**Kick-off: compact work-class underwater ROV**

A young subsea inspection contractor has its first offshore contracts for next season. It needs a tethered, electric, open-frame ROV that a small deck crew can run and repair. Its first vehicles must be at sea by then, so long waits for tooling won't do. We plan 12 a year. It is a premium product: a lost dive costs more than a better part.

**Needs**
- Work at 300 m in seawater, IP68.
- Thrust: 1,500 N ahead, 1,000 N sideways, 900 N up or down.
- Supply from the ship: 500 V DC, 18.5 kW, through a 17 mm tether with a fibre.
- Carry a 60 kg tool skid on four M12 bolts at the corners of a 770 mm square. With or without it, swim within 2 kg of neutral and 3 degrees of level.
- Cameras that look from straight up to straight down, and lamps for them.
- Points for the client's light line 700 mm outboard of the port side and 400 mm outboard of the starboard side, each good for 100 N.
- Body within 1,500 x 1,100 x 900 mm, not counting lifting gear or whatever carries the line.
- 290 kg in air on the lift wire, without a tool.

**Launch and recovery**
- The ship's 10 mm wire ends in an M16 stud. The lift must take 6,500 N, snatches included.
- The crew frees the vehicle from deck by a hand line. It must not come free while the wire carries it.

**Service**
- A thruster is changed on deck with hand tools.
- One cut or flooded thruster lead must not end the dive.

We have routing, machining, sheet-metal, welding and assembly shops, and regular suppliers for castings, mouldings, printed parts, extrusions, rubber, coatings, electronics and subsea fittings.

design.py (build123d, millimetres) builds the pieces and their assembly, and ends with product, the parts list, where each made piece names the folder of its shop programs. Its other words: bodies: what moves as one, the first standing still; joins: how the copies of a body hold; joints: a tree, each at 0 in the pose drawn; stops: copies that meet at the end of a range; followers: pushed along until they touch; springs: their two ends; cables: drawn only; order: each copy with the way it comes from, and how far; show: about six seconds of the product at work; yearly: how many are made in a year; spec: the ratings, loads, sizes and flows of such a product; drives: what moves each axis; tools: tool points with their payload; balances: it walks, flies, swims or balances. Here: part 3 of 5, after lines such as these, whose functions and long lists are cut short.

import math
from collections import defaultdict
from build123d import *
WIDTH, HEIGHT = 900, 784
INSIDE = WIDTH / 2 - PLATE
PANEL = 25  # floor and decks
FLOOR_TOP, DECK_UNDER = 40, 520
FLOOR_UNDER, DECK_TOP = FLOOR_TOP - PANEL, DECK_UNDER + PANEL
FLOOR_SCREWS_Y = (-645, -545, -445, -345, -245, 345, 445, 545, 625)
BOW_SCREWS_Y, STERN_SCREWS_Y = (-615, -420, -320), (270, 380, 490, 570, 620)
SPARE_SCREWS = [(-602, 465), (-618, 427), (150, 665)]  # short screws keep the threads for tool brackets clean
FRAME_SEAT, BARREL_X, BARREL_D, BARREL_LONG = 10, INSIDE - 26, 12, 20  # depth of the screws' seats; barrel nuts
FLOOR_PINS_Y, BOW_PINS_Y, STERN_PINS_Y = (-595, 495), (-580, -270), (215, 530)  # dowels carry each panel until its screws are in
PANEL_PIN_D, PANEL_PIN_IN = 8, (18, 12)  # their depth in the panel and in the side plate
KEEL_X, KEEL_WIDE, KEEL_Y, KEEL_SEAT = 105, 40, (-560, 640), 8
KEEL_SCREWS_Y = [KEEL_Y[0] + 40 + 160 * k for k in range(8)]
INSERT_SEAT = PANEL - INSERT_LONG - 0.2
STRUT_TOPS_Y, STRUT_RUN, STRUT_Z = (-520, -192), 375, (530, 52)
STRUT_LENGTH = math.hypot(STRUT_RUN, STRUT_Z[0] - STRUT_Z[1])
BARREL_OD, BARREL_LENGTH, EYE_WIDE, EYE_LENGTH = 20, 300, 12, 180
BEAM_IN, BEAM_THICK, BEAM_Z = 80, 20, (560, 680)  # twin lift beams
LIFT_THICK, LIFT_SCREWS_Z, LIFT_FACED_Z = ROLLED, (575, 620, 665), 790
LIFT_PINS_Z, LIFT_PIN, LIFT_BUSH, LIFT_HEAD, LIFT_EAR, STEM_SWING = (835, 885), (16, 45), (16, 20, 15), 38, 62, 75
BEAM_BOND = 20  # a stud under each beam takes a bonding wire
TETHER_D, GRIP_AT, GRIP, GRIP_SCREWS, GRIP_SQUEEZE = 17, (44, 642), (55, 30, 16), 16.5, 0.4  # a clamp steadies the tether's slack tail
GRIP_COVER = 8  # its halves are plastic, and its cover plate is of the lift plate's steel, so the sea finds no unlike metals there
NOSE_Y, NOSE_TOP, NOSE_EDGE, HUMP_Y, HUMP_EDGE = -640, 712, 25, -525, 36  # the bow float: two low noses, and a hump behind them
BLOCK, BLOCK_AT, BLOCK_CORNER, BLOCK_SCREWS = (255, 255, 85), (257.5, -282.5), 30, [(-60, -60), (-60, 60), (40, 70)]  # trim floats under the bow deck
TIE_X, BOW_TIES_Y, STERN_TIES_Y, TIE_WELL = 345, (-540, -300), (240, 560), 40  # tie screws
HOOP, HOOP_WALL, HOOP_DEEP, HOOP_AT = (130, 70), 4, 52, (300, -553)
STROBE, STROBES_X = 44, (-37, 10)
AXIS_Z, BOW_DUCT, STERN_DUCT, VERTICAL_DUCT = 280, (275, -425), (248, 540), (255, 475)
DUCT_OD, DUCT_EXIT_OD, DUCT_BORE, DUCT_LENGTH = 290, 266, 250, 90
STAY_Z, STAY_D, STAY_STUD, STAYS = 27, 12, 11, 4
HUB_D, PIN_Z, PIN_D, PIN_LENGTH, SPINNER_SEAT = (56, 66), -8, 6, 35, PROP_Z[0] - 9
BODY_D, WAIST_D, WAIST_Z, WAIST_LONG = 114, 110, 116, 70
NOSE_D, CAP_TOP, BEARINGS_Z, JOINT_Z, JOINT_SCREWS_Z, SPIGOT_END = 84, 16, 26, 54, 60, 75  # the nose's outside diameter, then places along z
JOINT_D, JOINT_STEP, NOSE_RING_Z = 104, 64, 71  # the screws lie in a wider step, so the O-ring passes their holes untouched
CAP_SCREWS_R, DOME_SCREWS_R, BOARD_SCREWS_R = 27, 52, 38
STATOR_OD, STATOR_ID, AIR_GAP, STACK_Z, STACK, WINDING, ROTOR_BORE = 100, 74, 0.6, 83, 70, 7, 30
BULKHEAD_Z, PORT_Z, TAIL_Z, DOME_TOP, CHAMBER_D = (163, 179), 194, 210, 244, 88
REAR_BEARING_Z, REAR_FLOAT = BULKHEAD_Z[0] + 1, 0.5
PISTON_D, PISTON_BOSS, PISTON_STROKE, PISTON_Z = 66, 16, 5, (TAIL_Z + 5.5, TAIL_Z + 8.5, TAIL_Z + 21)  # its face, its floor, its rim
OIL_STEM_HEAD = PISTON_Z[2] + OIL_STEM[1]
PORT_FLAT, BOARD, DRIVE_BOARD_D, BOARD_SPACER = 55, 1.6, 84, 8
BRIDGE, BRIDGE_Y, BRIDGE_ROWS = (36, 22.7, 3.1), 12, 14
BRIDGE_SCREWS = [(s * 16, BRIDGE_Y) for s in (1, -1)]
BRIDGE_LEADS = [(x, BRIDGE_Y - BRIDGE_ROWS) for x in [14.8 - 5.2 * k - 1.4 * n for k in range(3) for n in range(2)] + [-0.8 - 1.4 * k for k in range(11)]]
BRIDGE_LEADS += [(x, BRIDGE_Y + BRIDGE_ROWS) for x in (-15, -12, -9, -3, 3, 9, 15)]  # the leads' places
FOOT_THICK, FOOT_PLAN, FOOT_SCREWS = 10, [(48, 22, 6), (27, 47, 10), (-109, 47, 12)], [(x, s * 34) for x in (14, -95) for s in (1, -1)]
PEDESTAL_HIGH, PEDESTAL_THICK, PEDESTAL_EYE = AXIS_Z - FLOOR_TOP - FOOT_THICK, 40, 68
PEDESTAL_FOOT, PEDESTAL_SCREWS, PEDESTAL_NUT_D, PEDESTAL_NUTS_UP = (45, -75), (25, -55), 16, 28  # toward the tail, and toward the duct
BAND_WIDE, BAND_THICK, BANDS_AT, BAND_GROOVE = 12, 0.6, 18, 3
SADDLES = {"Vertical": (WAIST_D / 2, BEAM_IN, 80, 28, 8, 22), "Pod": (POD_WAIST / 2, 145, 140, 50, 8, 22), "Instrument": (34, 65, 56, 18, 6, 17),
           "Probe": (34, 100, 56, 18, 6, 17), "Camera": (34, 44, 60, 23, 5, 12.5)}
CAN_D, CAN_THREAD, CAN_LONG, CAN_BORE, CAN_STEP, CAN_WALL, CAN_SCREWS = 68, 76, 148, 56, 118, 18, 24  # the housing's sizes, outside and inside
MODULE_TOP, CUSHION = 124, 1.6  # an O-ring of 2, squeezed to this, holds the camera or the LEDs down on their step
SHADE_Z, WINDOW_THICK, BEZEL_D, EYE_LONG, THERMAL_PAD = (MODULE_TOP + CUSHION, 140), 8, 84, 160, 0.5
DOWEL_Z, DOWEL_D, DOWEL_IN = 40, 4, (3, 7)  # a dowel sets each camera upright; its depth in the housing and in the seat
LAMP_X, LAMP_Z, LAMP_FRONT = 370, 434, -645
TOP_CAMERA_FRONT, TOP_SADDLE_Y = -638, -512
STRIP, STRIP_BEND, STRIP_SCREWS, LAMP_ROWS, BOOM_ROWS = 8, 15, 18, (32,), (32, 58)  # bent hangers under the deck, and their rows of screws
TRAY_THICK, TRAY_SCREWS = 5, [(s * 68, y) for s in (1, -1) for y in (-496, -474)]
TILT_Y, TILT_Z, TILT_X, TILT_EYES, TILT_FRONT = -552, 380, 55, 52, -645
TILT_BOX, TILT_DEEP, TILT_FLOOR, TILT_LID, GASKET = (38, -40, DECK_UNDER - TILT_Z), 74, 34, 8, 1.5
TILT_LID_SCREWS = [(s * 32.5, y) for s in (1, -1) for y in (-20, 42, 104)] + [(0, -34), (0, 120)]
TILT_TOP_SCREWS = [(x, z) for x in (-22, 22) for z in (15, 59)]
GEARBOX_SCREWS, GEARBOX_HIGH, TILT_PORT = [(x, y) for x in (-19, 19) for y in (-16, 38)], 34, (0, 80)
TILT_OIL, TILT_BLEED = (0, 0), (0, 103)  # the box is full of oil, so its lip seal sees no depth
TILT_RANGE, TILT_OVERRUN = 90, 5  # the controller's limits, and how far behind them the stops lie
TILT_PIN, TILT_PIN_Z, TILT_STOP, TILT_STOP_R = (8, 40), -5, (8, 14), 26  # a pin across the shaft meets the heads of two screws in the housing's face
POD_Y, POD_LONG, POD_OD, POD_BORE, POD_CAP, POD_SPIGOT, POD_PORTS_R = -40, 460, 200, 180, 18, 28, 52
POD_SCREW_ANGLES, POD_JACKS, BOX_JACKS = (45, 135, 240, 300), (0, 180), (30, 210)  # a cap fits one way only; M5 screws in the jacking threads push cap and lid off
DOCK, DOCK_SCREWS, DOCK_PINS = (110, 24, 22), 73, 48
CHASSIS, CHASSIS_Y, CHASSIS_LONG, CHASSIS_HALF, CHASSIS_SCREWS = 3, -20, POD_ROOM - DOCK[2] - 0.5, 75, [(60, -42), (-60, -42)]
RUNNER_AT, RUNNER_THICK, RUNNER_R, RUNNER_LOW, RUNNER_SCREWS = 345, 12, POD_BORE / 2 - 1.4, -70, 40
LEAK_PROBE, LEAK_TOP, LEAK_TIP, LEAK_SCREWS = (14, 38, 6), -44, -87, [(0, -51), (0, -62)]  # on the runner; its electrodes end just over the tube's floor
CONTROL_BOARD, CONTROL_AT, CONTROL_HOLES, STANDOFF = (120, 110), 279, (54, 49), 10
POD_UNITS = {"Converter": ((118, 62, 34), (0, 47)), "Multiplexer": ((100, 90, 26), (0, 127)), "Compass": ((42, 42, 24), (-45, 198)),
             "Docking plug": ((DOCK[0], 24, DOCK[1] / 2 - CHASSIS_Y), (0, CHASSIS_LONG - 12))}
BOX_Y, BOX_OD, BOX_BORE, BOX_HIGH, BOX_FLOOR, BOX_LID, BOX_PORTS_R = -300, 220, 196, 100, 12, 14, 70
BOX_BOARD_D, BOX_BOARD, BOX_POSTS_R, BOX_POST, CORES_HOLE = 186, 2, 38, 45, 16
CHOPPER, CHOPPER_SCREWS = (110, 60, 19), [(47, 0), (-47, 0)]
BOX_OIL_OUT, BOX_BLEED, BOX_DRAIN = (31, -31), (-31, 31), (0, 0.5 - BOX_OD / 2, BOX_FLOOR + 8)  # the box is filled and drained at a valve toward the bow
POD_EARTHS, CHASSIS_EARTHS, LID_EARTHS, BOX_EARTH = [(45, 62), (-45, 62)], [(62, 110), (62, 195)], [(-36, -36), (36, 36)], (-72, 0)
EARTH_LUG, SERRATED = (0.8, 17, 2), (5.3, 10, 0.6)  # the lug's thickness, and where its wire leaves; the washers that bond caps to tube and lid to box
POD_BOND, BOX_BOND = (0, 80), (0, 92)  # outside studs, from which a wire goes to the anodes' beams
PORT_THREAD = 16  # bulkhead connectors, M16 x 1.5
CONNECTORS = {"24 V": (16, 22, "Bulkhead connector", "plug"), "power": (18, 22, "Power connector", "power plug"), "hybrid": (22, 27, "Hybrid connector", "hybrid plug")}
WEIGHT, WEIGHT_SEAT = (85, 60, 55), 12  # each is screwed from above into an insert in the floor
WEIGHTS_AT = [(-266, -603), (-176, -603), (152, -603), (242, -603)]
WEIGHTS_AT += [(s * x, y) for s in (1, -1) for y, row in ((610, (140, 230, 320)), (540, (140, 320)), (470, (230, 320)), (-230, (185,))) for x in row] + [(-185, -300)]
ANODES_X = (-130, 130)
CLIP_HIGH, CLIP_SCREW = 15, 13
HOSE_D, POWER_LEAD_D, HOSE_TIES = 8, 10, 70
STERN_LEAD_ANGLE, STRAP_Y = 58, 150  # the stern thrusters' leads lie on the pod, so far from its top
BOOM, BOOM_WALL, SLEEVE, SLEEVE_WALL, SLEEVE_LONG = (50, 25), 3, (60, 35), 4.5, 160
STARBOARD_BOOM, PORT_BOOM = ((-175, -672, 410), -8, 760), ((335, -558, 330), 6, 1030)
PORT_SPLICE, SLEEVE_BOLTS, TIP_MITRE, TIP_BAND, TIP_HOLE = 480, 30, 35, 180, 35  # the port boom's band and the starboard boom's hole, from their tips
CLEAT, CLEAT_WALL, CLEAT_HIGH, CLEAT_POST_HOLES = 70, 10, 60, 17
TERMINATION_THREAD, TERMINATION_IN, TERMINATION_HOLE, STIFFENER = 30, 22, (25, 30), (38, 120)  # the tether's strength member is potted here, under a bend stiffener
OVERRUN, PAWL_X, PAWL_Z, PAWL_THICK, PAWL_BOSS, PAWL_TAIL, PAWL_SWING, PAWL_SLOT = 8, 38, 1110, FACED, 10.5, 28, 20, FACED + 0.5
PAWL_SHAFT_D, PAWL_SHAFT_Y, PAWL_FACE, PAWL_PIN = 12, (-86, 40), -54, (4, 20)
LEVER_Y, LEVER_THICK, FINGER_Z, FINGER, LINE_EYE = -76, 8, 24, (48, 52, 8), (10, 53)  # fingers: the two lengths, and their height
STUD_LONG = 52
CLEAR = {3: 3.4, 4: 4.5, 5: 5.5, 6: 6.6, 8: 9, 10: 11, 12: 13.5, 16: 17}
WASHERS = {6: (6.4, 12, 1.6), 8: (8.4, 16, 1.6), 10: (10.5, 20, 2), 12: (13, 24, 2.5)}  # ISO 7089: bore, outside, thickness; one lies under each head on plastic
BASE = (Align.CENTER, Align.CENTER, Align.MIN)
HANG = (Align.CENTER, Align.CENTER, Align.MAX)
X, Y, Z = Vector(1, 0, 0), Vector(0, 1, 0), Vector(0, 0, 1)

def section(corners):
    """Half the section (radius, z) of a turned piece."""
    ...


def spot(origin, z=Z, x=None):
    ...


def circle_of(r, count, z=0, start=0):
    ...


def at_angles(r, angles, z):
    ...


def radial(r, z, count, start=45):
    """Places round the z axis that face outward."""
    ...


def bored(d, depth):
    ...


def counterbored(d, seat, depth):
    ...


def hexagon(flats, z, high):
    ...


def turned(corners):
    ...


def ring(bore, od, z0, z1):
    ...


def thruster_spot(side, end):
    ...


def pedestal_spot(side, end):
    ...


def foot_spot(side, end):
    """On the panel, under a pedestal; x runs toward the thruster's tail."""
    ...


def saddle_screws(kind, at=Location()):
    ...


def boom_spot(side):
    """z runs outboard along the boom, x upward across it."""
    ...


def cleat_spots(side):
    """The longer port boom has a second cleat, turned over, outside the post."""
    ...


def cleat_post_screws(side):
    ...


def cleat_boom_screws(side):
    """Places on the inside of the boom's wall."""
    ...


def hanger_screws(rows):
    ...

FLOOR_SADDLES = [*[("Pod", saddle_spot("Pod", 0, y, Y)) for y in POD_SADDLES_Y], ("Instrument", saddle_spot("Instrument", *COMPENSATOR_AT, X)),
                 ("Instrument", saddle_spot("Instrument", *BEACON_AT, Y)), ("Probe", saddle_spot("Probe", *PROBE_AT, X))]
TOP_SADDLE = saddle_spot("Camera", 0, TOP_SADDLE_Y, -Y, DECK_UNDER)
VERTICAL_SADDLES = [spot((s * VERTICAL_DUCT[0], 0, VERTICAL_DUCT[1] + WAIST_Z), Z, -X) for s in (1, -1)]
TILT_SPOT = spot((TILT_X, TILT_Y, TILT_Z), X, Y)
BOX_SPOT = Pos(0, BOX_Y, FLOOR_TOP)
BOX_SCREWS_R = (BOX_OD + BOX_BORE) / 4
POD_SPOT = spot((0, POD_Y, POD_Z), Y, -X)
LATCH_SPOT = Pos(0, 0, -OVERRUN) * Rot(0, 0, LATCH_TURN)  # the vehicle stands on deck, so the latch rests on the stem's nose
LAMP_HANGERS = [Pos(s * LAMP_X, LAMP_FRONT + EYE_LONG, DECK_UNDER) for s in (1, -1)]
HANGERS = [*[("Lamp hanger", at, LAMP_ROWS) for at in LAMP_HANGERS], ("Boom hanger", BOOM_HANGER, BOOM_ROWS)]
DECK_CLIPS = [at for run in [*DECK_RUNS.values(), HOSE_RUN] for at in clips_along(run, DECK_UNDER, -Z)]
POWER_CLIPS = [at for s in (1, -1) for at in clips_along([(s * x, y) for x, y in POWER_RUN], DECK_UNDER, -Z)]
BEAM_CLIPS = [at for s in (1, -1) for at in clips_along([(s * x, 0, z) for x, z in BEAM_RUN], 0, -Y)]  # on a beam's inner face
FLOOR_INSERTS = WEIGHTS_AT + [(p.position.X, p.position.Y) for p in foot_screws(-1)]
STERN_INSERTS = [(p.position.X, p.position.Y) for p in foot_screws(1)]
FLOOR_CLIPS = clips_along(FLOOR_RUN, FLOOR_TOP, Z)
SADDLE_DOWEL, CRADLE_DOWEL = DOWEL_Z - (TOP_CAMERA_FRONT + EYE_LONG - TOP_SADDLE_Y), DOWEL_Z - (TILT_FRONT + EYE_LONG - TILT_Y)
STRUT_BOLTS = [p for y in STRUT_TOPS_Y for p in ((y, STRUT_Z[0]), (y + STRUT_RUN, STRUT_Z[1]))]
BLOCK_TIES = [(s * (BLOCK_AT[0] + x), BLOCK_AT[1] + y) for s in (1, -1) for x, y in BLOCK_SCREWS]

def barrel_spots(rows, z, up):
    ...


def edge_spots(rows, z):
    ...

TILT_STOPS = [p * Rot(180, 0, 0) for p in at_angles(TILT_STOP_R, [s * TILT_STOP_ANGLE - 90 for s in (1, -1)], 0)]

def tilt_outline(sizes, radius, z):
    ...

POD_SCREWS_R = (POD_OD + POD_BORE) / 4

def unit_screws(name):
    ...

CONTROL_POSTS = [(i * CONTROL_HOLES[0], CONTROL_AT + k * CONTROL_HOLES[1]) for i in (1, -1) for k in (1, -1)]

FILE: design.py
# ================================================================ bought: motors and electrics
def make_stator_stack():
    with BuildPart() as stack:
        add(ring(STATOR_ID, STATOR_OD, 0, STACK))
        with PolarLocations(STATOR_ID / 2, 18):
            Box(2.4, 1.2, STACK, align=BASE, mode=Mode.SUBTRACT)
    return stack.part


def make_stator_windings():
    inner, outer = STATOR_ID / 2 + 1.3, STATOR_OD / 2 - 3
    with BuildPart() as windings:
        for z, way in ((0, -1), (STACK, 1)):
            revolve(section([(inner, z), (outer, z), (outer, z + way * WINDING, 2), (inner, z + way * WINDING, 2)]), Axis.Z)
    return windings.part


def make_hall_board():
    with BuildPart() as board:
        revolve(section([(STATOR_ID / 2 + 0.4, 0), (45, 0), (45, 1.2), (STATOR_ID / 2 + 0.4, 1.2)]), Axis.Z, 70)
        with PolarLocations(STATOR_ID / 2 + 0.7, 3, 23, 36):
            Box(1, 2.8, WINDING - 0.2, align=HANG)
    return board.part


def make_rotor():
    outer = STATOR_ID / 2 - AIR_GAP
    with BuildPart() as rotor:
        revolve(section([(ROTOR_BORE / 2 + 0.5, 0), (outer, 0), (outer, STACK), (ROTOR_BORE / 2, STACK), (ROTOR_BORE / 2, 0.5)]), Axis.Z)
        with PolarLocations(outer, 20):
            Box(8, 0.5, STACK, align=BASE, mode=Mode.SUBTRACT)  # between the magnets
    return rotor.part


def make_diaphragm():
    r, face = PISTON_D / 2, PISTON_Z[0] - TAIL_Z
    return turned([(38.5, 0), (48, 0), (48, 2), (40, 2), (40, 12, 3.4), (r, 12, 3.4), (r, face), (0, face), (0, face - 1.5), (r + 1.5, face - 1.5), (r + 1.5, 10.5, 1.9), (38.5, 10.5, 1.9)])


def make_bridge_module():
    """Its cooling face lies on z = 0; the leads stand up to the board."""
    with BuildPart() as module:
        with Locations((0, BRIDGE_Y)):
            Box(*BRIDGE, align=BASE)
        with Locations(*[(x, y, BRIDGE[2]) for x, y in BRIDGE_SCREWS]):
            bored(3.2, BRIDGE[2])
        with Locations(*[(x, y - math.copysign(1.75, y - BRIDGE_Y), 2.2) for x, y in BRIDGE_LEADS]):
            Box(0.6, 4, 0.5, align=BASE)
        with Locations(*[(x, y, 2.2) for x, y in BRIDGE_LEADS]):
            Box(0.6, 0.5, BOARD_SPACER - 2.2, align=BASE)
    return module.part


def screwed_fitting(thread, long, flats, high, bore=0, above=()):
    """A threaded tail below z = 0, a hexagon on it."""
    with BuildPart() as fitting:
        add(hexagon(flats, 0, high))
        revolve(section([(0, -long), (thread / 2 - 0.7, -long), (thread / 2, 0.7 - long), (thread / 2, high), *above, (0, above[-1][1] if above else high)]), Axis.Z)
        if bore:
            Cylinder(bore / 2, 300, mode=Mode.SUBTRACT)
    return fitting.part


def make_bulkhead(family):
    nose, flats = CONNECTORS[family][:2]
    return screwed_fitting(PORT_THREAD, 11, flats, 6, above=[(nose / 2, 6)] * (nose > PORT_THREAD) + [(nose / 2, 20)])


def make_oil_plug():
    return screwed_fitting(10, 10, 14, 5)


def make_fill_valve():
    return screwed_fitting(10, 10, 14, 5, above=[(4.5, 5), (4.5, 8), (6, 8), (6, 19), (5, 20)])


def make_port_plug():
    return screwed_fitting(PORT_THREAD, 11, 22, 9)


def make_depth_sensor():
    return screwed_fitting(PORT_THREAD, 11, 22, 8, above=[(10.5, 8), (10.5, 40), (8, 43)])


def make_hose_nipple():
    return screwed_fitting(PORT_THREAD, 11, 22, 7, 6, [(7, 7), (7, 30)])


def make_tether_gland():
    return screwed_fitting(25, 12, 32, 10, TETHER_D, [(15.5, 10), (15.5, 34), (11, 42), (10, 70)])


def make_tether_termination():
    return screwed_fitting(TERMINATION_THREAD, TERMINATION_IN, 34, 10, TETHER_D, [(STIFFENER[0] / 2, 10), (STIFFENER[0] / 2, 22), (TETHER_D / 2 + 2, STIFFENER[1])])


PLUG_TIP, ELBOW_TIP = (0, 0, 60), (30, 0, 30)  # where the leads leave


def make_straight_plug(family):
    r = CONNECTORS[family][0] / 2
    return turned([(r, 6), (r + 4, 6), (r + 4, 28), (r + 1.5, 30), (r + 1.5, 44), (7, PLUG_TIP[2]), (0, PLUG_TIP[2]), (0, 20), (r, 20)])


def make_elbow_plug(family):
    r = CONNECTORS[family][0] / 2
    with BuildPart() as plug:
        revolve(section([(r, 6), (r + 4, 6), (r + 4, 21), (r + 2, 22), (r + 2, 40, 5), (0, 40), (0, 20), (r, 20)]), Axis.Z)
        with Locations(spot((0, 0, ELBOW_TIP[2]), X)):
            Cylinder(7, ELBOW_TIP[0], align=BASE)
    return plug.part


def make_camera_module():
    flange = CAN_BORE / 2 - 0.3
    return turned([(0, 36), (22, 36), (22, 90), (25, 92), (25, CAN_STEP), (flange, CAN_STEP), (flange, MODULE_TOP), (13, MODULE_TOP), (13, 132), (11, 132), (11, 130), (0, 133)])


def make_led_array():
    z = MODULE_TOP
    return turned([(0, z - 2), (27.5, z - 2), (27.5, z), (12, z), (11, z + 2), (0, z + 3)])

def make_tilt_gearmotor():
    with BuildPart() as motor:
        extrude(tilt_outline((25, -23, 46), 6, 0), GEARBOX_HIGH, dir=Z)
        with Locations(spot((0, 46, 18), Y)):
            Cylinder(17, 58, align=BASE)
        add(turned([(13, 0), (17.48, 0), (17.48, -3.5), (17, -4), (13, -4)]))
        Cylinder(10.05, 28, align=BASE, mode=Mode.SUBTRACT)
        with Locations(*[(x, y, GEARBOX_HIGH) for x, y in GEARBOX_SCREWS]):
            bored(CLEAR[5], GEARBOX_HIGH)
    return motor.part


def make_tilt_output():
    with BuildPart() as hub:
        add(turned([(6.5, 0), (10, 0), (10, 28), (6, 28), (6, 0.5)]))
        with Locations((0, 5, 3)):
            Box(8, 2, 25, align=(Align.CENTER, Align.MIN, Align.MIN))
    return hub.part


def pod_unit(name):
    size, (x, y) = POD_UNITS[name]
    with BuildPart() as unit:
        Box(*size, align=BASE)
        chamfer(unit.edges().group_by(Axis.Z)[-1], 2)
        with Locations(*[spot((u - x, v - y, 0), -Z) for u, v in unit_screws(name)]):
            bored(4, 9)
    return unit.part


def make_leak_probe():
    """Its back lies on z = 0, and the pod's axis is z."""
    _, long, thick = LEAK_PROBE
    with BuildPart() as probe:
        with Locations((0, LEAK_TOP - long / 2)):
            Box(*LEAK_PROBE, align=BASE)
        with Locations(*[spot((s * 4, LEAK_TIP, thick / 2), Y) for s in (1, -1)]):
            Cylinder(1, LEAK_TOP - long - LEAK_TIP, align=BASE)
        with Locations(*[(x, y, thick) for x, y in LEAK_SCREWS]):
            bored(CLEAR[4], thick)
    return probe.part


def make_docking_plug():
    (_, long, _), _ = POD_UNITS["Docking plug"]
    with BuildPart() as plug:
        add(pod_unit("Docking plug"))
        with Locations(*[spot((s * DOCK_PINS, long / 2, -CHASSIS_Y), Y) for s in (1, -1)]):
            Cylinder(3, 10, align=BASE)
        with Locations(*[spot((s * DOCK_PINS, long / 2 + 10, -CHASSIS_Y), Y) for s in (1, -1)]):
            Cone(3, 1, 5, align=BASE)
    return plug.part


def make_docking_socket():
    """Its flange lies on z = 0."""
    with BuildPart() as socket:
        Box(*DOCK, align=BASE)
        Box(2 * DOCK_SCREWS + 12, DOCK[1], 4, align=BASE)
        with Locations(*[(s * DOCK_SCREWS, 0, 4) for s in (1, -1)]):
            bored(CLEAR[4], 4)
        with Locations(*[(s * DOCK_PINS, 0, DOCK[2]) for s in (1, -1)]):
            bored(6.2, 17)
    return socket.part


def make_brake_chopper():
    with BuildPart() as unit:
        Box(*CHOPPER, align=BASE)
        chamfer(unit.edges().group_by(Axis.Z)[-1], 2)
        with Locations(*[(x, y, CHOPPER[2]) for x, y in CHOPPER_SCREWS]):
            bored(CLEAR[4], CHOPPER[2])
    return unit.part


def make_strobe():
    with BuildPart() as strobe:
        Box(STROBE, 40, STROBE + 4, align=BASE)
        fillet(strobe.edges().filter_by(Axis.Y), 3)
        with Locations(spot((0, -20, STROBE / 2 + 2), -Y)):
            Cylinder(17, 4, align=BASE)
        with Locations(*[spot((s * 12, 0, 0), -Z) for s in (1, -1)]):
            bored(4, 10)
    return strobe.part


def make_compensator():
    return turned([(0, -135), (9, -135), (9, -105), (34, -105, 5), (34, 105, 5), (8, 105), (8, 125), (0, 125)])


def make_beacon():
    return turned([(0, -105), (8, -105), (8, -85), (34, -85, 10), (34, 70, 6), (14, 85), (14, 130), (24, 138), (24, 320, 15), (0, 320)])


def make_probe():
    return turned([(0, -85), (34, -85, 14), (34, 90, 8), (8, 90), (8, 106), (0, 106)])


def make_trim_weight():
    with BuildPart() as weight:
        Box(*WEIGHT, align=BASE)
        fillet(weight.edges().filter_by(Axis.Z) + weight.edges().group_by(Axis.Z)[-1], 5)
        with Locations(Z * WEIGHT[2]):
            counterbored(8, WEIGHT_SEAT, WEIGHT[2])
    return weight.part


def make_anode():
    return turned([(3.3, 0), (25, 0), (21, 18, 3), (6, 18), (6, 9), (3.3, 9)])


def make_wire_socket():
    """A swaged stud terminal with a swivel, for the lift wire."""
    with BuildPart() as socket:
        revolve(section([(0, -STUD_LONG), (8, -STUD_LONG), (8, 0), (19, 0), (19, 14), (15, 18), (15, 42), (11, 50), (11, 100), (8, 170), (5, 178), (0, 178)]), Axis.Z)
        with Locations((0, 0, 9)):
            Cylinder(7, 62, rotation=(0, 90, 0))
    return socket.part


# ================================================================ where each copy stands, and the order in which they go in
places, bodies, joins, joints, drives, stops, springs, followers = defaultdict(list), defaultdict(list), [], [], [], [], [], []
cap_screws, flat_screws, leads = set(), set(), {}


def xyz(v):
    return [round(c, 4) for c in v]


def way(at, local=Z):
    return (at * Pos(local)).position - at.position


def copy_at(piece, at, body=None):
    places[piece].append(at)
    name = f"{piece}-{len(places[piece])}"
    if body:
        bodies[body].append(name)
    return name


def put(steps, piece, at, come=None, travel=None, body=None, join=()):
    """One copy at its place. It comes from "come", or else from its own +z. join: (other copy, kind)."""
    name = copy_at(piece, at, body)
    step = {"put": [name]}
    if steps:
        step.update({"from": xyz(way(at) if come is None else come), "travel": travel or 60})
    steps.append(step)
    if join:
        joins.append([name, *join])
    return name


def put_group(steps, name, inner, come, travel):
    steps += [{"group": name, "steps": inner}, {"put": ["@" + name], **({"from": xyz(come), "travel": travel} if steps else {})}]


def by_path(steps, *moves):
    """The last step comes in by several straight moves, listed from its place outward."""
    steps[-1] = {"put": steps[-1]["put"], "path": [xyz(move) for move in moves]}


def put_all(steps, piece, spots, travel, body=None):
    """Copies that come in along their own z; those that are parallel share a step."""
    batches = defaultdict(list)
    for at in spots:
        batches[tuple(xyz(way(at)))].append(copy_at(piece, at, body))
    steps += [{"put": names, "from": list(come), "travel": travel} for come, names in batches.items()]
    return [name for names in batches.values() for name in names]


def screws(steps, d, length, spots, body=None, flat=False):
    (flat_screws if flat else cap_screws).add((d, length))
    return put_all(steps, f"{'Flat' if flat else 'Cap'} screw M{d}x{length}", spots, length + 2, body)


def washered(steps, d, length, spots, body=None):
    """Cap screws that bear on plastic, each with its washer."""
    put_all(steps, f"Washer M{d}", [at * Pos(0, 0, -WASHERS[d][2]) for at in spots], 14, body)
    screws(steps, d, length, spots, body)


def bonded(steps, length, spots):
    """M5 screws in bare threads, whose serrated washers bite a bare seat."""
    put_all(steps, "Serrated washer", spots, 10)
    screws(steps, 5, length, [at * Pos(0, 0, SERRATED[2]) for at in spots])


def inserts(steps, panel, points, face, up):
    names = put_all(steps, "Flanged insert", [spot(Vector(x, y, face) - up * INSERT_SEAT, up) for x, y in points], 30)
    joins.extend([name, panel, "press"] for name in names)


def clips(steps, spots, piece="Cable clip"):
    put_all(steps, piece, spots, 25)
    screws(steps, 6, 16, [at * Pos(CLIP_SCREW, 0, 3) for at in spots])


def dowel(steps, at, body=None):
    """Stands in a camera's seat, and is shut in by the camera."""
    put(steps, "Camera dowel", at * Pos(0, 0, -DOWEL_IN[1]), travel=30, body=body)


def earth(steps, label, at, length=8):
    """A lug under a screw of its own; keeps where its wire leaves."""
    put(steps, "Earth lug", at, travel=10)
    screws(steps, 4, length, [at * Pos(0, 0, EARTH_LUG[0])])
    leads[label] = ("frame", (at * Pos(EARTH_LUG[1], 0, EARTH_LUG[2])).position, way(at, X))


def bearing(steps, size, at, come, travel, body, shaft=None, seat=None):
    inner, outer = copy_at(f"Bearing {size} inner ring", at, body), copy_at(f"Bearing {size} outer ring", at)
    steps.append({"put": [inner, outer], "from": xyz(come), "travel": travel})
    joins.extend([ring_name, other, "press"] for ring_name, other in ((inner, shaft), (outer, seat)) if other)
    return inner, outer


def bands(steps, piece, at, held, body=None, apart=BANDS_AT):
    for z in sorted({-apart, apart}):
        name = copy_at(piece, at * Pos(0, 0, z), body)
        steps.append({"put": [name], "in_place": "wound"})
        joins.extend([name, other, "clamp"] for other in held)


def plug(steps, label, at, elbow=False, body=None, family="24 V"):
    """A lead's plug on the bulkhead connector at that place; keeps where the lead leaves it."""
    put(steps, f"{'Elbow' if elbow else 'Straight'} {CONNECTORS[family][3]}", at, travel=16, body=body)
    leads[label] = (body or "frame", (at * Pos(ELBOW_TIP if elbow else PLUG_TIP)).position, way(at, X if elbow else Z))


def nipple(steps, label, at):
    put(steps, "Hose nipple", at, travel=15)
    leads[label] = ("frame", (at * Pos(0, 0, 30)).position, way(at))


def facing(at, heading):
    """The place, turned about its z until its x points along heading."""
    return spot(at.position, way(at), Vector(heading).normalized())


def thruster(name, at, hand):
    """One thruster, built on the bench. Gives its steps and its housing."""
    up, level = way(at), lambda z: at * Pos(0, 0, z)
    rotor_steps, cap_steps, front, steps = [], [], [], []
    shaft = put(rotor_steps, "Thruster shaft", at, body=name)
    rotor = put(rotor_steps, "Motor rotor", level(STACK_Z), up, 95, name, (shaft, "glue"))
    bearing(rotor_steps, "6002", level(REAR_BEARING_Z), up, 15, name, shaft)

    cap = put(cap_steps, "Seal cap", at)
    put(cap_steps, "Seal seat", at, up, 26, join=(cap, "press"))
    put(cap_steps, "Seal cap O-ring", level(CAP_TOP + 4.5), up, 10)

    nose = put(front, "Thruster nose", at)
    put(front, "Nose O-ring", level(NOSE_RING_Z), up, 10)
    inner = [bearing(front, "6004", level(BEARINGS_Z + z), -up, 40, name, seat=nose)[0] for z in (12, 0)]
    joins.extend([ring_name, shaft, "press"] for ring_name in inner)
    put_group(front, f"{name} rotor", rotor_steps, up, 125)
    front.append({"put": [copy_at("Circlip", level(BEARINGS_Z - 1.2), name)], "in_place": "opened"})
    put(front, "Shaft seal", at, -up, 72, name, (shaft, "press"))
    put_group(front, f"{name} seal cap", cap_steps, -up, 75)
    screws(front, 4, 16, [at * p * Rot(180, 0, 0) for p in circle_of(CAP_SCREWS_R, 4, 8)])

    housing = put(steps, "Thruster housing", at)
    stator = [copy_at(piece, level(STACK_Z)) for piece in ("Motor stator", "Motor windings")] + [copy_at("Motor Hall board", level(STACK_Z + STACK + WINDING) * Rot(0, 0, 180))]
    steps.append({"put": stator, "from": xyz(-up), "travel": 115})
    joins.append([stator[0], housing, "glue"])
    put_group(steps, f"{name} front", front, -up, 125)
    screws(steps, 4, 16, [at * p for p in radial(BODY_D / 2, JOINT_SCREWS_Z, 4)], flat=True)
    drive, floor = [], BULKHEAD_Z[1]
    board = put(drive, "Drive board", level(floor + BOARD_SPACER))
    put(drive, "Bridge module", level(floor), -up, 10, join=(board, "solder"))
    put_all(steps, "Board spacer", [at * p for p in circle_of(BOARD_SCREWS_R, 3, floor, 30)], 40)
    put_group(steps, f"{name} drive", drive, up, 40)
    screws(steps, 3, 10, [at * Pos(x, y, floor + BRIDGE[2]) for x, y in BRIDGE_SCREWS])
    steps[-1]["travel"] = 40
    screws(steps, 3, 16, [at * p for p in circle_of(BOARD_SCREWS_R, 3, floor + BOARD_SPACER + BOARD, 30)])
    port = at * spot((PORT_FLAT, 0, PORT_Z), X, -Z)
    put(steps, "Power connector", port, travel=15)
    put(steps, "Diaphragm", level(TAIL_Z), up, 10)
    tail = []
    put(tail, "Oil piston", at)
    put(tail, "Oil spring", level(PISTON_Z[1]), up, 20)
    put(tail, "Thruster dome", at, up, 32)
    put(tail, "Piston stem", level(OIL_STEM_HEAD), travel=28)
    put_group(steps, f"{name} dome", tail, up, 20)
    screws(steps, 4, 16, [at * p for p in circle_of(DOME_SCREWS_R, 4, TAIL_Z + 6, 45)])
    put(steps, "Fill valve", at * spot((-PORT_FLAT, 0, PORT_Z), -X), travel=15)
    put(steps, "Oil plug", at * spot((0, PORT_FLAT, PORT_Z), Y), travel=15)

    put_all(steps, "Duct stay", [at * p for p in radial(NOSE_D / 2, STAY_Z, STAYS)], 20)
    put(steps, "Duct", at, -up, 100)
    screws(steps, 5, 30, [at * p for p in radial(DUCT_OD / 2, STAY_Z, STAYS)], flat=True)
    put(steps, "Drive pin", at * spot((-PIN_LENGTH / 2, 0, PIN_Z), X), travel=28, body=name, join=(shaft, "press"))  # m6 in H7; the hub shuts it in
    put(steps, "Right propeller" if hand > 0 else "Left propeller", at, -up, 60, name)
    put(steps, "Spinner", at, -up, 10, name)
    seat = level(SPINNER_SEAT) * Rot(180, 0, 0)
    put(steps, "Washer M6", seat * Pos(0, 0, -WASHERS[6][2]), travel=14, body=name)
    put(steps, "Propeller screw", seat, travel=32, body=name)
    plug(steps, name, facing(port, -Y if "vertical" in name else -Z), elbow="stern" not in name, family="power")

    thrusters[name] = at
    joints.append({"name": name, "type": "hinge", "on": "frame", "moves": name, "at": xyz(at.position), "axis": xyz(up * hand)})
    drives.append({"joint": name, "by": [stator[0], rotor], "rated": 14, "peak": 22, "speed": 9000, "brake": False})
    return steps, housing


def level_thrusters(steps, end):
    """Two pedestals on a panel, and a thruster strapped to each."""
    for side in (1, -1):
        name = f"{'port' if side > 0 else 'starboard'} {'stern' if end > 0 else 'bow'} propeller"
        stand, at, foot = [], pedestal_spot(side, end), foot_spot(side, end)
        pedestal = put(stand, "Pedestal", at)
        put_all(stand, "Pedestal nut", [at * spot((PEDESTAL_THICK / 2, PEDESTAL_NUTS_UP - PEDESTAL_HIGH, z), X, Y) for z in PEDESTAL_SCREWS], PEDESTAL_THICK + 2)
        put(stand, "Foot plate", foot, Z * end, 10)
        screws(stand, 10, 50, [foot * spot((x, 0, 0), -Z) for x in PEDESTAL_SCREWS], flat=True)
        put_group(steps, f"{name} pedestal", stand, Z * -end, 60)
        washered(steps, 8, 30, [foot * Pos(x, y, FOOT_THICK + WASHERS[8][2]) for x, y in FOOT_SCREWS])
        inner, housing = thruster(name, thruster_spot(side, end), side)
        put_group(steps, f"{name} thruster", inner, Z * -end, 60)
        bands(steps, "Pedestal band", at, (housing, pedestal))


def optic(name, at, kind, body=None):
    """A camera or a lamp in its housing."""
    steps, up = [], way(at)
    can = put(steps, "Optics can", at, body=body)
    put(steps, "Bulkhead connector", at * Rot(180, 0, 0), travel=15, body=body)
    if kind == "lamp":
        sink = put(steps, "Heat sink", at, up, 65, body)
        pad = put(steps, "Thermal pad", at * Pos(0, 0, MODULE_TOP - 2 - THERMAL_PAD), up, 30, body, (sink, "glue"))
        put(steps, "LED array", at, up, 30, body, (pad, "glue"))
    else:
        put(steps, kind, at, up, 115, body)
    put(steps, "Cushion O-ring", at * Pos(0, 0, MODULE_TOP + CUSHION / 2), up, 30, body)
    put(steps, "Lens shade" if kind == "Mono camera" else "Reflector", at, up, 30, body)
    window = []
    put(window, "Window", at, body=body)
    put(window, "Window O-ring", at * Pos(0, 0, SHADE_Z[1] + 3.8), -up, 8, body)
    put_group(steps, f"{name} window", window, up, 12)
    put(steps, "Bezel", at, up, 25, body)
    optics[name] = (at, kind, body or "frame")
    return steps, can


def barrel_nuts(steps, panel, rows, pins, middle, up):
    """Each nut is pressed to the floor of its hole with the slot along the screw; the dowels stand out of both edges."""
    nuts = put_all(steps, "Barrel nut", barrel_spots(rows, middle + up.Z * BARREL_LONG / 2, up), 30)
    dowels = put_all(steps, "Panel dowel", [at * Pos(0, 0, -PANEL_PIN_IN[0]) for at in edge_spots(pins, middle)], 25)
    joins.extend([name, panel, "press"] for name in nuts + dowels)


def pod():
    steps, front, rear = [], [], []
    ends = POD_SPOT * Rot(0, 180, 0), POD_SPOT * Pos(0, 0, POD_LONG)
    tube = put(steps, "Pod tube", POD_SPOT)
    for inner, at in zip((front, rear), ends):
        put(inner, "Pod cap", at)
        for z in (-10, -20):
            put(inner, "Pod O-ring", at * Pos(0, 0, z), -way(at), 32 + z)
    ports = [[at * p for p in circle_of(POD_PORTS_R, 6, POD_CAP)] for at in ends]
    put(front, "Hybrid connector", ports[0][0], travel=15)
    put_all(front, "Bulkhead connector", ports[0][1:], 15)
    put_all(rear, "Bulkhead connector", ports[1][:3], 15)
    put(rear, "Depth sensor", ports[1][4], travel=15)
    put_all(rear, "Port plug", ports[1][3::2], 15)  # one is the vacuum test port, one a spare
    earth(front, "pod earth", ends[0] * spot((*POD_EARTHS[0], -POD_SPIGOT), -Z, -X))
    earth(front, "dock earth", ends[0] * spot((*POD_EARTHS[1], -POD_SPIGOT), -Z, -Y))
    earth(rear, "rear cap earth", ends[1] * spot((*POD_EARTHS[0], -POD_SPIGOT), -Z, -Y))
    earth(front, "pod bond", ends[0] * spot((*POD_BOND, POD_CAP), Z, Y))
    socket = POD_SPOT * Pos(0, 0, POD_SPIGOT)
    put(front, "Docking socket", socket, travel=10)
    screws(front, 4, 12, [socket * Pos(s * DOCK_SCREWS, 0, 4) for s in (1, -1)])
    put(rear, "Chassis", CHASSIS_SPOT, -Y, 20)
    screws(rear, 5, 12, [ends[1] * spot((x, y, -POD_SPIGOT - CHASSIS), -Z) for x, y in CHASSIS_SCREWS])
    for label, at, heading in zip(("chassis aft", "chassis forward"), CHASSIS_EARTHS, (-Y, Y)):
        earth(rear, label, CHASSIS_SPOT * spot(at, Z, heading))
    runner = POD_SPOT * Pos(0, 0, POD_LONG - POD_SPIGOT - RUNNER_AT)
    put(rear, "Chassis runner", runner, -Z, 10)
    screws(rear, 4, 16, [CHASSIS_SPOT * Pos(s * RUNNER_SCREWS, RUNNER_AT) for s in (1, -1)])
    probe = runner * Pos(0, 0, RUNNER_THICK / 2)  # aft of the runner, which enters the tube first and so guards it
    put(rear, "Leak probe", probe, travel=10)
    screws(rear, 4, 16, [probe * Pos(x, y, LEAK_PROBE[2]) for x, y in LEAK_SCREWS])
    under = lambda points: [CHASSIS_SPOT * spot((x, y, -CHASSIS), -Z) for x, y in points]
    put_all(rear, "Standoff M3", [CHASSIS_SPOT * Pos(p) for p in CONTROL_POSTS], 20)
    screws(rear, 3, 8, under(CONTROL_POSTS))
    put(rear, "Control board", CHASSIS_SPOT * Pos(0, CONTROL_AT, STANDOFF) * Rot(0, 0, 180), travel=20)
    screws(rear, 3, 6, [CHASSIS_SPOT * Pos(x, y, STANDOFF + BOARD) for x, y in CONTROL_POSTS])
    for name, (_, at) in POD_UNITS.items():
        put(rear, name, CHASSIS_SPOT * Pos(at), travel=30)
        screws(rear, 4, 10, under(unit_screws(name)))
    for inner, at, label, travel in zip((front, rear), ends, ("pod front", "pod rear"), (60, POD_LONG)):
        put_group(steps, label, inner, way(at), travel)
        bonded(steps, 30, [at * p for p in at_angles(POD_SCREWS_R, POD_SCREW_ANGLES, POD_CAP)])
    for k, at in enumerate(ports[0] + ports[1][:3]):
        plug(steps, f"pod {k}", at, family="24 V" if k else "hybrid")
    return steps, tube


def junction_box():
    steps, lid, top = [], [], BOX_SPOT * Pos(0, 0, BOX_HIGH)
    put(steps, "Junction box", BOX_SPOT)
    put(steps, "Brake chopper", BOX_SPOT * Pos(0, 0, BOX_FLOOR), travel=BOX_HIGH)
    screws(steps, 4, 25, [BOX_SPOT * Pos(x, y, BOX_FLOOR + CHOPPER[2]) for x, y in CHOPPER_SCREWS])
    steps[-1]["travel"] = BOX_HIGH
    earth(steps, "box earth", BOX_SPOT * spot((*BOX_EARTH, BOX_FLOOR), Z, Y), 6)
    put(steps, "Fill valve", BOX_SPOT * spot(BOX_DRAIN, -Y), travel=15)
    put(lid, "Junction lid", top)
    put(lid, "Lid O-ring", top * Pos(0, 0, -7), -Z, 12)
    ports = [top * p for p in circle_of(BOX_PORTS_R, 8, BOX_LID, 22.5)]
    wired = [k for k in range(8) if k != OIL_PORT]
    put(lid, "Hybrid connector", ports[0], travel=15)
    put_all(lid, "Power connector", [ports[k] for k in wired[1:]], 15)
    for label, at in (("oil in", ports[OIL_PORT]), ("oil out", top * Pos(*BOX_OIL_OUT, BOX_LID))):
        nipple(lid, label, at)
    put(lid, "Oil plug", top * Pos(*BOX_BLEED, BOX_LID), travel=15)
    put(lid, "Tether gland", top * Pos(0, 0, BOX_LID), travel=15)
    for label, (x, y) in zip(("tether earth", "lid earth"), LID_EARTHS):
        earth(lid, label, top * spot((x, y, 0), -Z, Vector(1, 1).normalized()))
    earth(lid, "box bond", top * spot((*BOX_BOND, BOX_LID), Z, Y))
    for p in circle_of(BOX_POSTS_R, 4, -BOX_POST):
        put(lid, "Standoff M4", top * p, -Z, 10)
    put(lid, "Junction board", top * Pos(0, 0, -BOX_POST - BOX_BOARD), -Z, 10)
    screws(lid, 4, 8, [top * p * Rot(180, 0, 0) for p in circle_of(BOX_POSTS_R, 4, -BOX_POST - BOX_BOARD)])
    put_group(steps, "junction lid", lid, Z, 90)
    bonded(steps, 25, [top * p for p in circle_of(BOX_SCREWS_R, 6, BOX_LID)])
    for k in wired:
        plug(steps, f"box {k}", facing(ports[k], BOX_ELBOWS.get(k, X)), elbow=k in BOX_ELBOWS, family="power" if k else "hybrid")
    return steps


def floor_group():
    steps = []
    floor = put(steps, "Floor", Pos(0, 0, FLOOR_UNDER))
    barrel_nuts(steps, floor, FLOOR_SCREWS_Y, FLOOR_PINS_Y, FLOOR_TOP - PANEL / 2, Z)
    inserts(steps, floor, FLOOR_INSERTS, FLOOR_UNDER, -Z)
    for at in [spot((s * KEEL_X, 0, FLOOR_UNDER), -Z, -X) for s in (1, -1)]:
        put(steps, "Floor runner", at, travel=20)
        washered(steps, 6, 30, [at * Pos(0, y, FLOOR_UNDER - KEEL_SEAT) for y in KEEL_SCREWS_Y])
    put_all(steps, "Trim weight", [Pos(x, y, FLOOR_TOP) for x, y in WEIGHTS_AT], 30)
    screws(steps, 8, 55, [Pos(x, y, FLOOR_TOP + WEIGHT[2] - WEIGHT_SEAT) for x, y in WEIGHTS_AT])
    clips(steps, FLOOR_CLIPS)
    seats = []
    for kind, at in FLOOR_SADDLES:
        seats.append(put(steps, f"{kind} saddle", at, Z))
        d = SADDLES[kind][4]
        washered(steps, d, 45 if d == 8 else 40, [p * Pos(0, 0, UNDER_FLOOR) for p in saddle_screws(kind, at)])
    inner, tube = pod()
    put_group(steps, "pod", inner, Z, 100)
    held = [tube, tube] + [put(steps, piece, at, Z) for piece, (_, at) in zip(("Compensator", "Beacon", "Probe"), FLOOR_SADDLES[2:])]
    for (kind, at), seat, unit in zip(FLOOR_SADDLES, seats, held):
        bands(steps, f"{kind} band", at, (unit, seat))
    ties = [("Lead strap", POD_SPOT * Pos(0, 0, STRAP_Y - POD_Y), tube)] + [("Hose tie", FLOOR_SADDLES[2][1] * Pos(0, 0, s * HOSE_TIES), held[2]) for s in (1, -1)]
    for piece, at, unit in ties:
        strap = copy_at(piece, at)
        steps.append({"put": [strap], "in_place": "tied"})
        joins.append([strap, unit, "tie"])
    put_group(steps, "junction box", junction_box(), Z, 60)
    washered(steps, 6, 40, [BOX_SPOT * p * Rot(180, 0, 0) for p in circle_of(BOX_SCREWS_R, 4, -UNDER_FLOOR, 45)])
    level_thrusters(steps, -1)
    return steps


def tilt_unit():
    steps, at, body = [], TILT_SPOT, "camera tilt"
    housing = put(steps, "Tilt housing", at)
    put(steps, "Tilt seal", at * Pos(0, 0, 2), X, 80, join=(housing, "press"))
    spindle = []  # the bearings are pressed up to the shaft's collar on the bench; a sleeve on their outer rings then presses them into the housing
    shaft = put(spindle, "Tilt shaft", at, body=body)
    for z in (20, 10):
        bearing(spindle, "6003", at * Pos(0, 0, z), -X, 120, body, shaft, housing)
    put_group(steps, "tilt spindle", spindle, X, 165)
    motor = [copy_at("Tilt gearmotor", at * Pos(0, 0, TILT_FLOOR)), copy_at("Tilt gearmotor output", at * Pos(0, 0, TILT_FLOOR), body)]
    steps.append({"put": motor, "from": xyz(X), "travel": 50})
    screws(steps, 5, 45, [at * Pos(x, y, TILT_FLOOR + GEARBOX_HIGH) for x, y in GEARBOX_SCREWS])
    lid_z = TILT_DEEP + 0.85 * GASKET
    put(steps, "Tilt gasket", at * Pos(0, 0, TILT_DEEP), travel=10)
    put(steps, "Tilt lid", at * Pos(0, 0, lid_z), travel=10)
    screws(steps, 4, 20, [at * Pos(x, y, lid_z + TILT_LID) for x, y in TILT_LID_SCREWS])
    port = at * Pos(*TILT_PORT, lid_z + TILT_LID)
    put(steps, "Bulkhead connector", port, travel=15)
    nipple(steps, "tilt oil", at * Pos(*TILT_OIL, lid_z + TILT_LID))
    put(steps, "Oil plug", at * Pos(*TILT_BLEED, lid_z + TILT_LID), travel=15)
    plug(steps, "tilt", port, elbow=True)
    pin = put(steps, "Tilt stop pin", at * spot((0, 8, TILT_PIN_Z), -Y), travel=20, body=body, join=(shaft, "press"))
    heads = screws(steps, *TILT_STOP, [at * p for p in TILT_STOPS])
    middle = spot((0, TILT_Y, TILT_Z), -Y, X)
    cradle = put(steps, "Camera cradle", middle, -X, 70, body)
    put(steps, "Cradle pin", middle * Pos(0, 0, -30), travel=70, body=body, join=(cradle, "press"))
    cans = []
    for name, kind, s in (("upper camera", "Mono camera", 1), ("lower camera", "Colour camera", -1)):
        back = spot((0, TILT_FRONT + EYE_LONG, TILT_Z + s * TILT_EYES), -Y, X)
        dowel(steps, middle * spot((0, s * (TILT_EYES - CAN_D / 2), CRADLE_DOWEL), Y * s), body)
        inner, can = optic(name, back * Rot(0, 0, 90 - 90 * s), kind, body)
        plug(inner, name, back * Rot(0, 180, 0), elbow=True, body=body)
        put_group(steps, name, inner, Z * s, 40)
        cans.append(can)
    bands(steps, "Cradle band", middle, cans, body, 22)
    joints.append({"name": body, "type": "hinge", "on": "frame", "moves": body, "at": [0, TILT_Y, TILT_Z], "axis": [1, 0, 0], "range": [-TILT_RANGE, TILT_RANGE]})
    stops.extend({"joint": body, "at": s * (TILT_RANGE + TILT_OVERRUN), "between": [pin, head]} for s, head in zip((1, -1), heads))
    drives.append({"joint": body, "by": motor, "rated": 10, "peak": 20, "speed": 24, "brake": False})
    return steps


def tie_down(steps, rows, hoop=False):
    """Long screws through a float and its deck; the hoop takes the place of the first washer."""
    ties = [(s * TIE_X, y) for s in (1, -1) for y in rows]
    put_all(steps, "Wide washer", [Pos(x, y, NOSE_TOP) for x, y in ties[hoop:]], 75)
    screws(steps, 10, 220, [Pos(x, y, NOSE_TOP + (HOOP_WALL if k < hoop else 2.5)) for k, (x, y) in enumerate(ties)])
    put_all(steps, "Wide washer", [spot((x, y, DECK_UNDER), -Z) for x, y in ties], 28)
    put_all(steps, "Lock nut M10", [spot((x, y, DECK_UNDER - 2.5), -Z) for x, y in ties], 25)


def bow_deck_group():
    steps = []
    deck = put(steps, "Bow deck", Pos(0, 0, DECK_UNDER))
    barrel_nuts(steps, deck, BOW_SCREWS_Y, BOW_PINS_Y, DECK_TOP - PANEL / 2, -Z)
    clips(steps, DECK_CLIPS)
    clips(steps, POWER_CLIPS, "Power clip")
    tray = []
    put(tray, "Camera tray", Pos(0, 0, DECK_UNDER - TRAY_THICK))
    seat = put(tray, "Camera saddle", TOP_SADDLE, Z, 10)
    screws(tray, 5, 16, [p * Pos(0, 0, TRAY_THICK) for p in saddle_screws("Camera", TOP_SADDLE)])
    dowel(tray, TOP_SADDLE * spot((0, -CAN_D / 2, SADDLE_DOWEL), Y))
    back = spot((0, TOP_CAMERA_FRONT + EYE_LONG, TOP_SADDLE.position.Z), -Y, X)
    inner, can = optic("top camera", back, "Mono camera")
    plug(inner, "top camera", back * Rot(0, 180, 0) * Rot(0, 0, -90), elbow=True)
    put_group(tray, "top camera", inner, Z, 40)
    bands(tray, "Camera band", TOP_SADDLE, (can, seat))
    put_group(steps, "camera tray", tray, -Z, 100)
    screws(steps, 6, 25, [spot((x, y, DECK_UNDER - TRAY_THICK), -Z) for x, y in TRAY_SCREWS])
    put_group(steps, "tilt unit", tilt_unit(), -Z, 30)
    washered(steps, 6, 30, [TILT_SPOT * spot((x, TILT_BOX[2] + PANEL - 7, z), Y) for x, z in TILT_TOP_SCREWS])
    put(steps, "Bow float", Location(), Z, 100)
    hoop, at = [], Pos(*HOOP_AT, NOSE_TOP)
    put(hoop, "Strobe hoop", at)
    for x in STROBES_X:
        put(hoop, "Strobe", at * Pos(x, 0, HOOP_WALL), -Y, 50)
        screws(hoop, 4, 12, [at * spot((x + s * 12, 0, 0), -Z) for s in (1, -1)], flat=True)
    put_group(steps, "strobes", hoop, Z, 75)
    tie_down(steps, BOW_TIES_Y, hoop=True)
    low = DECK_UNDER - BLOCK[2]
    for at in (Pos(*BLOCK_AT, low), Pos(-BLOCK_AT[0], BLOCK_AT[1], DECK_UNDER) * Rot(0, 180, 0)):
        put(steps, "Trim float", at, -Z, 40)
    put_all(steps, "Wide washer", [spot((x, y, low), -Z) for x, y in BLOCK_TIES], 10)
    screws(steps, 10, 110, [spot((x, y, low - 2.5), -Z) for x, y in BLOCK_TIES])
    for piece, at, rows in HANGERS:
        put(steps, piece, at, -Z, 20)
        screws(steps, 6, 25, [at * p for p in hanger_screws(rows)])
    for name, at in zip(("port lamp", "starboard lamp"), LAMP_HANGERS):
        back = at * spot((0, 0, LAMP_Z - DECK_UNDER), -Y, X)
        put_group(steps, name, optic(name, back * Rot(0, 0, 180), "lamp")[0], -Y, 30)
        screws(steps, 5, 16, [back * spot((s * CAN_SCREWS, 0, -STRIP), -Z) for s in (1, -1)])
        plug(steps, name, back * Rot(0, 180, 0) * Rot(0, 0, 0 if at.position.X > 0 else 180), elbow=True)
    return steps


def stern_deck_group():
    steps = []
    deck = put(steps, "Stern deck", Pos(0, 0, DECK_UNDER))
    barrel_nuts(steps, deck, STERN_SCREWS_Y, STERN_PINS_Y, DECK_TOP - PANEL / 2, -Z)
    inserts(steps, deck, STERN_INSERTS, DECK_TOP, Z)
    level_thrusters(steps, 1)
    put(steps, "Stern float", Location(), Z, 20)
    tie_down(steps, STERN_TIES_Y)
    return steps

def lift_group():
    steps, outer = [], BEAM_IN + BEAM_THICK
    put(steps, "Lift beam", Pos(0, BEAM_IN, 0))
    for side, at in zip((1, -1), VERTICAL_SADDLES):
        name = f"{'port' if side > 0 else 'starboard'} vertical propeller"
        seat = put(steps, "Vertical saddle", at, -Y, 20)
        screws(steps, 8, 40, [p * Pos(0, 0, BEAM_THICK) for p in saddle_screws("Vertical", at)])
        inner, housing = thruster(name, spot((side * VERTICAL_DUCT[0], 0, VERTICAL_DUCT[1]), Z, X * -side), side)
        put_group(steps, f"{name} thruster", inner, -Y, 60)
        bands(steps, "Vertical band", at, (housing, seat))
    plate, at = [], spot((-LIFT_THICK / 2, 0, 0), X, Y)
    grip = at * Pos(*GRIP_AT, LIFT_THICK + GRIP[2])
    lug = put(plate, "Lift plate", at)
    put(plate, "Stem bush", at * Pos(0, LIFT_PINS_Z[0], (LIFT_THICK - LIFT_BUSH[2]) / 2), travel=LIFT_THICK, join=(lug, "press"))
    for half in (grip * Rot(180, 0, 0), grip):
        put(plate, "Tether clamp", half, X, 20)
    put(plate, "Clamp cover", grip * Pos(0, 0, GRIP[2]), travel=20)
    screws(plate, 10, 55, [grip * Pos(s * GRIP_SCREWS, 0, GRIP[2] + GRIP_COVER) for s in (1, -1)])
    put_group(steps, "lift plate", plate, -Y, 20)
    beam, at = [], Rot(0, 0, 180) * Pos(0, BEAM_IN, 0)
    put(beam, "Lift beam", at)
    clips(beam, [at * p for p in BEAM_CLIPS], "Power clip")
    put_group(steps, "front beam", beam, -Y, 40)
    screws(steps, 10, 45, [spot((0, s * outer, z), Y * s) for s in (1, -1) for z in LIFT_SCREWS_Z])
    for s, label in ((1, "aft beam"), (-1, "front beam")):
        earth(steps, label, spot((s * BEAM_BOND, s * (BEAM_IN + BEAM_THICK / 2), BEAM_Z[0]), -Z, X * s))
    anodes = [spot((x, s * outer, LIFT_SCREWS_Z[1]), Y * s) for s in (1, -1) for x in ANODES_X]
    put_all(steps, "Anode", anodes, 20)
    screws(steps, 6, 25, [p * Pos(0, 0, 9) for p in anodes])
    return steps


def on_plate(side, points, seat):
    return [spot((side * (WIDTH / 2 - seat), y, z), X * side) for y, z in points]


def side_group(side):
    steps, label = [], "Port" if side > 0 else "Starboard"
    put(steps, f"{label} plate", spot((side * INSIDE, 0, 0), X * side, Y * side))
    for k, y in enumerate(STRUT_TOPS_Y):
        along = Vector(0, -STRUT_RUN, STRUT_Z[0] - STRUT_Z[1]).normalized()
        middle, strut = spot((side * (INSIDE - EYE_WIDE / 2), y + STRUT_RUN / 2, sum(STRUT_Z) / 2), along, X), []
        put(strut, "Strut barrel", middle)
        for end in (middle, middle * Rot(180, 0, 0)):
            eye = []
            put(eye, "Eye bolt", end * Pos(0, 0, STRUT_LENGTH / 2))
            put(eye, "Jam nut M10", end * Pos(0, 0, BARREL_LENGTH / 2), -way(end), 40)
            put_group(strut, f"eye {len(places['Eye bolt'])}", eye, way(end), 30)
        put_group(steps, f"{label} strut {k + 1}", strut, X * -side, 30)
    washered(steps, 8, 14, on_plate(side, SPARE_SCREWS, FRAME_SEAT))
    washered(steps, 10, 45, on_plate(side, STRUT_BOLTS, FRAME_SEAT))
    put_all(steps, "Lock nut M10", [spot((side * (INSIDE - EYE_WIDE), y, z), X * -side) for y, z in STRUT_BOLTS], 16)
    for at in cleat_spots(side):
        put(steps, f"{label} cleat", at, way(at, X), 20)
    if side > 0:
        screws(steps, 8, 60, on_plate(side, cleat_post_screws(side), -CLEAT_WALL))
    else:
        washered(steps, 8, 40, on_plate(side, cleat_post_screws(side), FRAME_SEAT))
    put_all(steps, "Lock nut M8", [spot((side * (INSIDE - CLEAT_WALL), y, z), X * -side) for y, z in cleat_post_screws(side)], 14)
    if side > 0:
        port_boom(steps)
    return steps


def sleeve_bolt(steps, at, z, behind=0):
    """From the front, in a tube that pins sleeve and boom and takes the bolt's squeeze; behind: a hanger in place of the nut's washer."""
    here, half = (at * Pos(0, 0, z)).position, SLEEVE[1] / 2
    put(steps, "Crush tube", spot(here - Y * half, -Y), travel=40)
    washered(steps, 8, 55 if behind else 50, [spot(here - Y * (half + WASHERS[8][2]), -Y)])
    if not behind:
        put(steps, "Washer M8", spot(here + Y * half, Y), travel=16)
    put(steps, "Lock nut M8", spot(here + Y * (half + (behind or WASHERS[8][2])), Y), travel=16)


def boom_screws(steps, side):
    spots = [at * Pos(0, 0, WASHERS[8][2]) for at in cleat_boom_screws(side)]
    put_all(steps, "Washer M8", cleat_boom_screws(side), BOOM[1])
    screws(steps, 8, 14, spots)
    steps[-1]["travel"] += BOOM[1]


def starboard_boom(steps):
    inner, at = [], boom_spot(-1)
    put(inner, "Starboard boom", at)
    middle = at * Pos(0, 0, SLEEVE_LONG / 2)
    sleeve = put(inner, "Boom sleeve", middle, -way(at), SLEEVE_LONG)
    sleeve_bolt(inner, middle, SLEEVE_BOLTS)
    bands(inner, "Sleeve band", middle, (sleeve,), apart=70)
    put_group(steps, "starboard boom", inner, -Y, 40)
    boom_screws(steps, -1)
    sleeve_bolt(steps, middle, -SLEEVE_BOLTS, STRIP)
    by_path(steps, Y * 16, Vector(-60, 0, 70), Y * -120)


def port_boom(steps):
    inner, at = [], boom_spot(1)
    put(inner, "Port boom root", at)
    middle = at * Pos(0, 0, PORT_SPLICE)
    sleeve = put(inner, "Boom sleeve", middle, way(at), 90)
    arm = put(inner, "Port boom arm", at, way(at), 90)
    bands(inner, "Boom band", at * Pos(0, 0, PORT_BOOM[2] - TIP_BAND), (arm,), apart=0)
    for z in (-SLEEVE_BOLTS, SLEEVE_BOLTS):
        sleeve_bolt(inner, middle, z)
    bands(inner, "Sleeve band", middle, (sleeve,), apart=70)
    put_group(steps, "port boom", inner, way(at), 200)
    boom_screws(steps, 1)


def pawl(steps, name, side):
    """One pawl with its shaft and lever; side -1 is the one that the line pulls. Gives the pawl and the lever."""
    at = LATCH_SPOT
    upright = lambda y, heading=1: at * spot((side * PAWL_X, y, PAWL_Z), Y * -heading, X * heading)
    dog = put(steps, "Latch pawl", upright(side * PAWL_THICK / 2, side), way(at, X * side), 60, name)
    shaft = put(steps, "Pawl shaft", upright(PAWL_SHAFT_Y[0]), travel=PAWL_SHAFT_Y[1] - PAWL_SHAFT_Y[0], body=name)
    lever = put(steps, "Release lever" if side < 0 else "Follower lever", upright(LEVER_Y), travel=15, body=name)
    for y, hub, come, travel in ((0, dog, -Z, 50), (LEVER_Y - LEVER_THICK / 2, lever, X * side, 25)):
        pin = put(steps, "Pawl pin", at * spot(Vector(side * PAWL_X, y, PAWL_Z) - come * PAWL_PIN[1] / 2, come), travel=travel, body=name, join=(hub, "press"))
        joins.append([pin, shaft, "press"])
    joints.append({"name": name, "type": "hinge", "on": "latch", "moves": name, "at": xyz(upright(0).position), "axis": xyz(way(at, Y * side)), "range": [0, PAWL_SWING]})
    return dog, lever
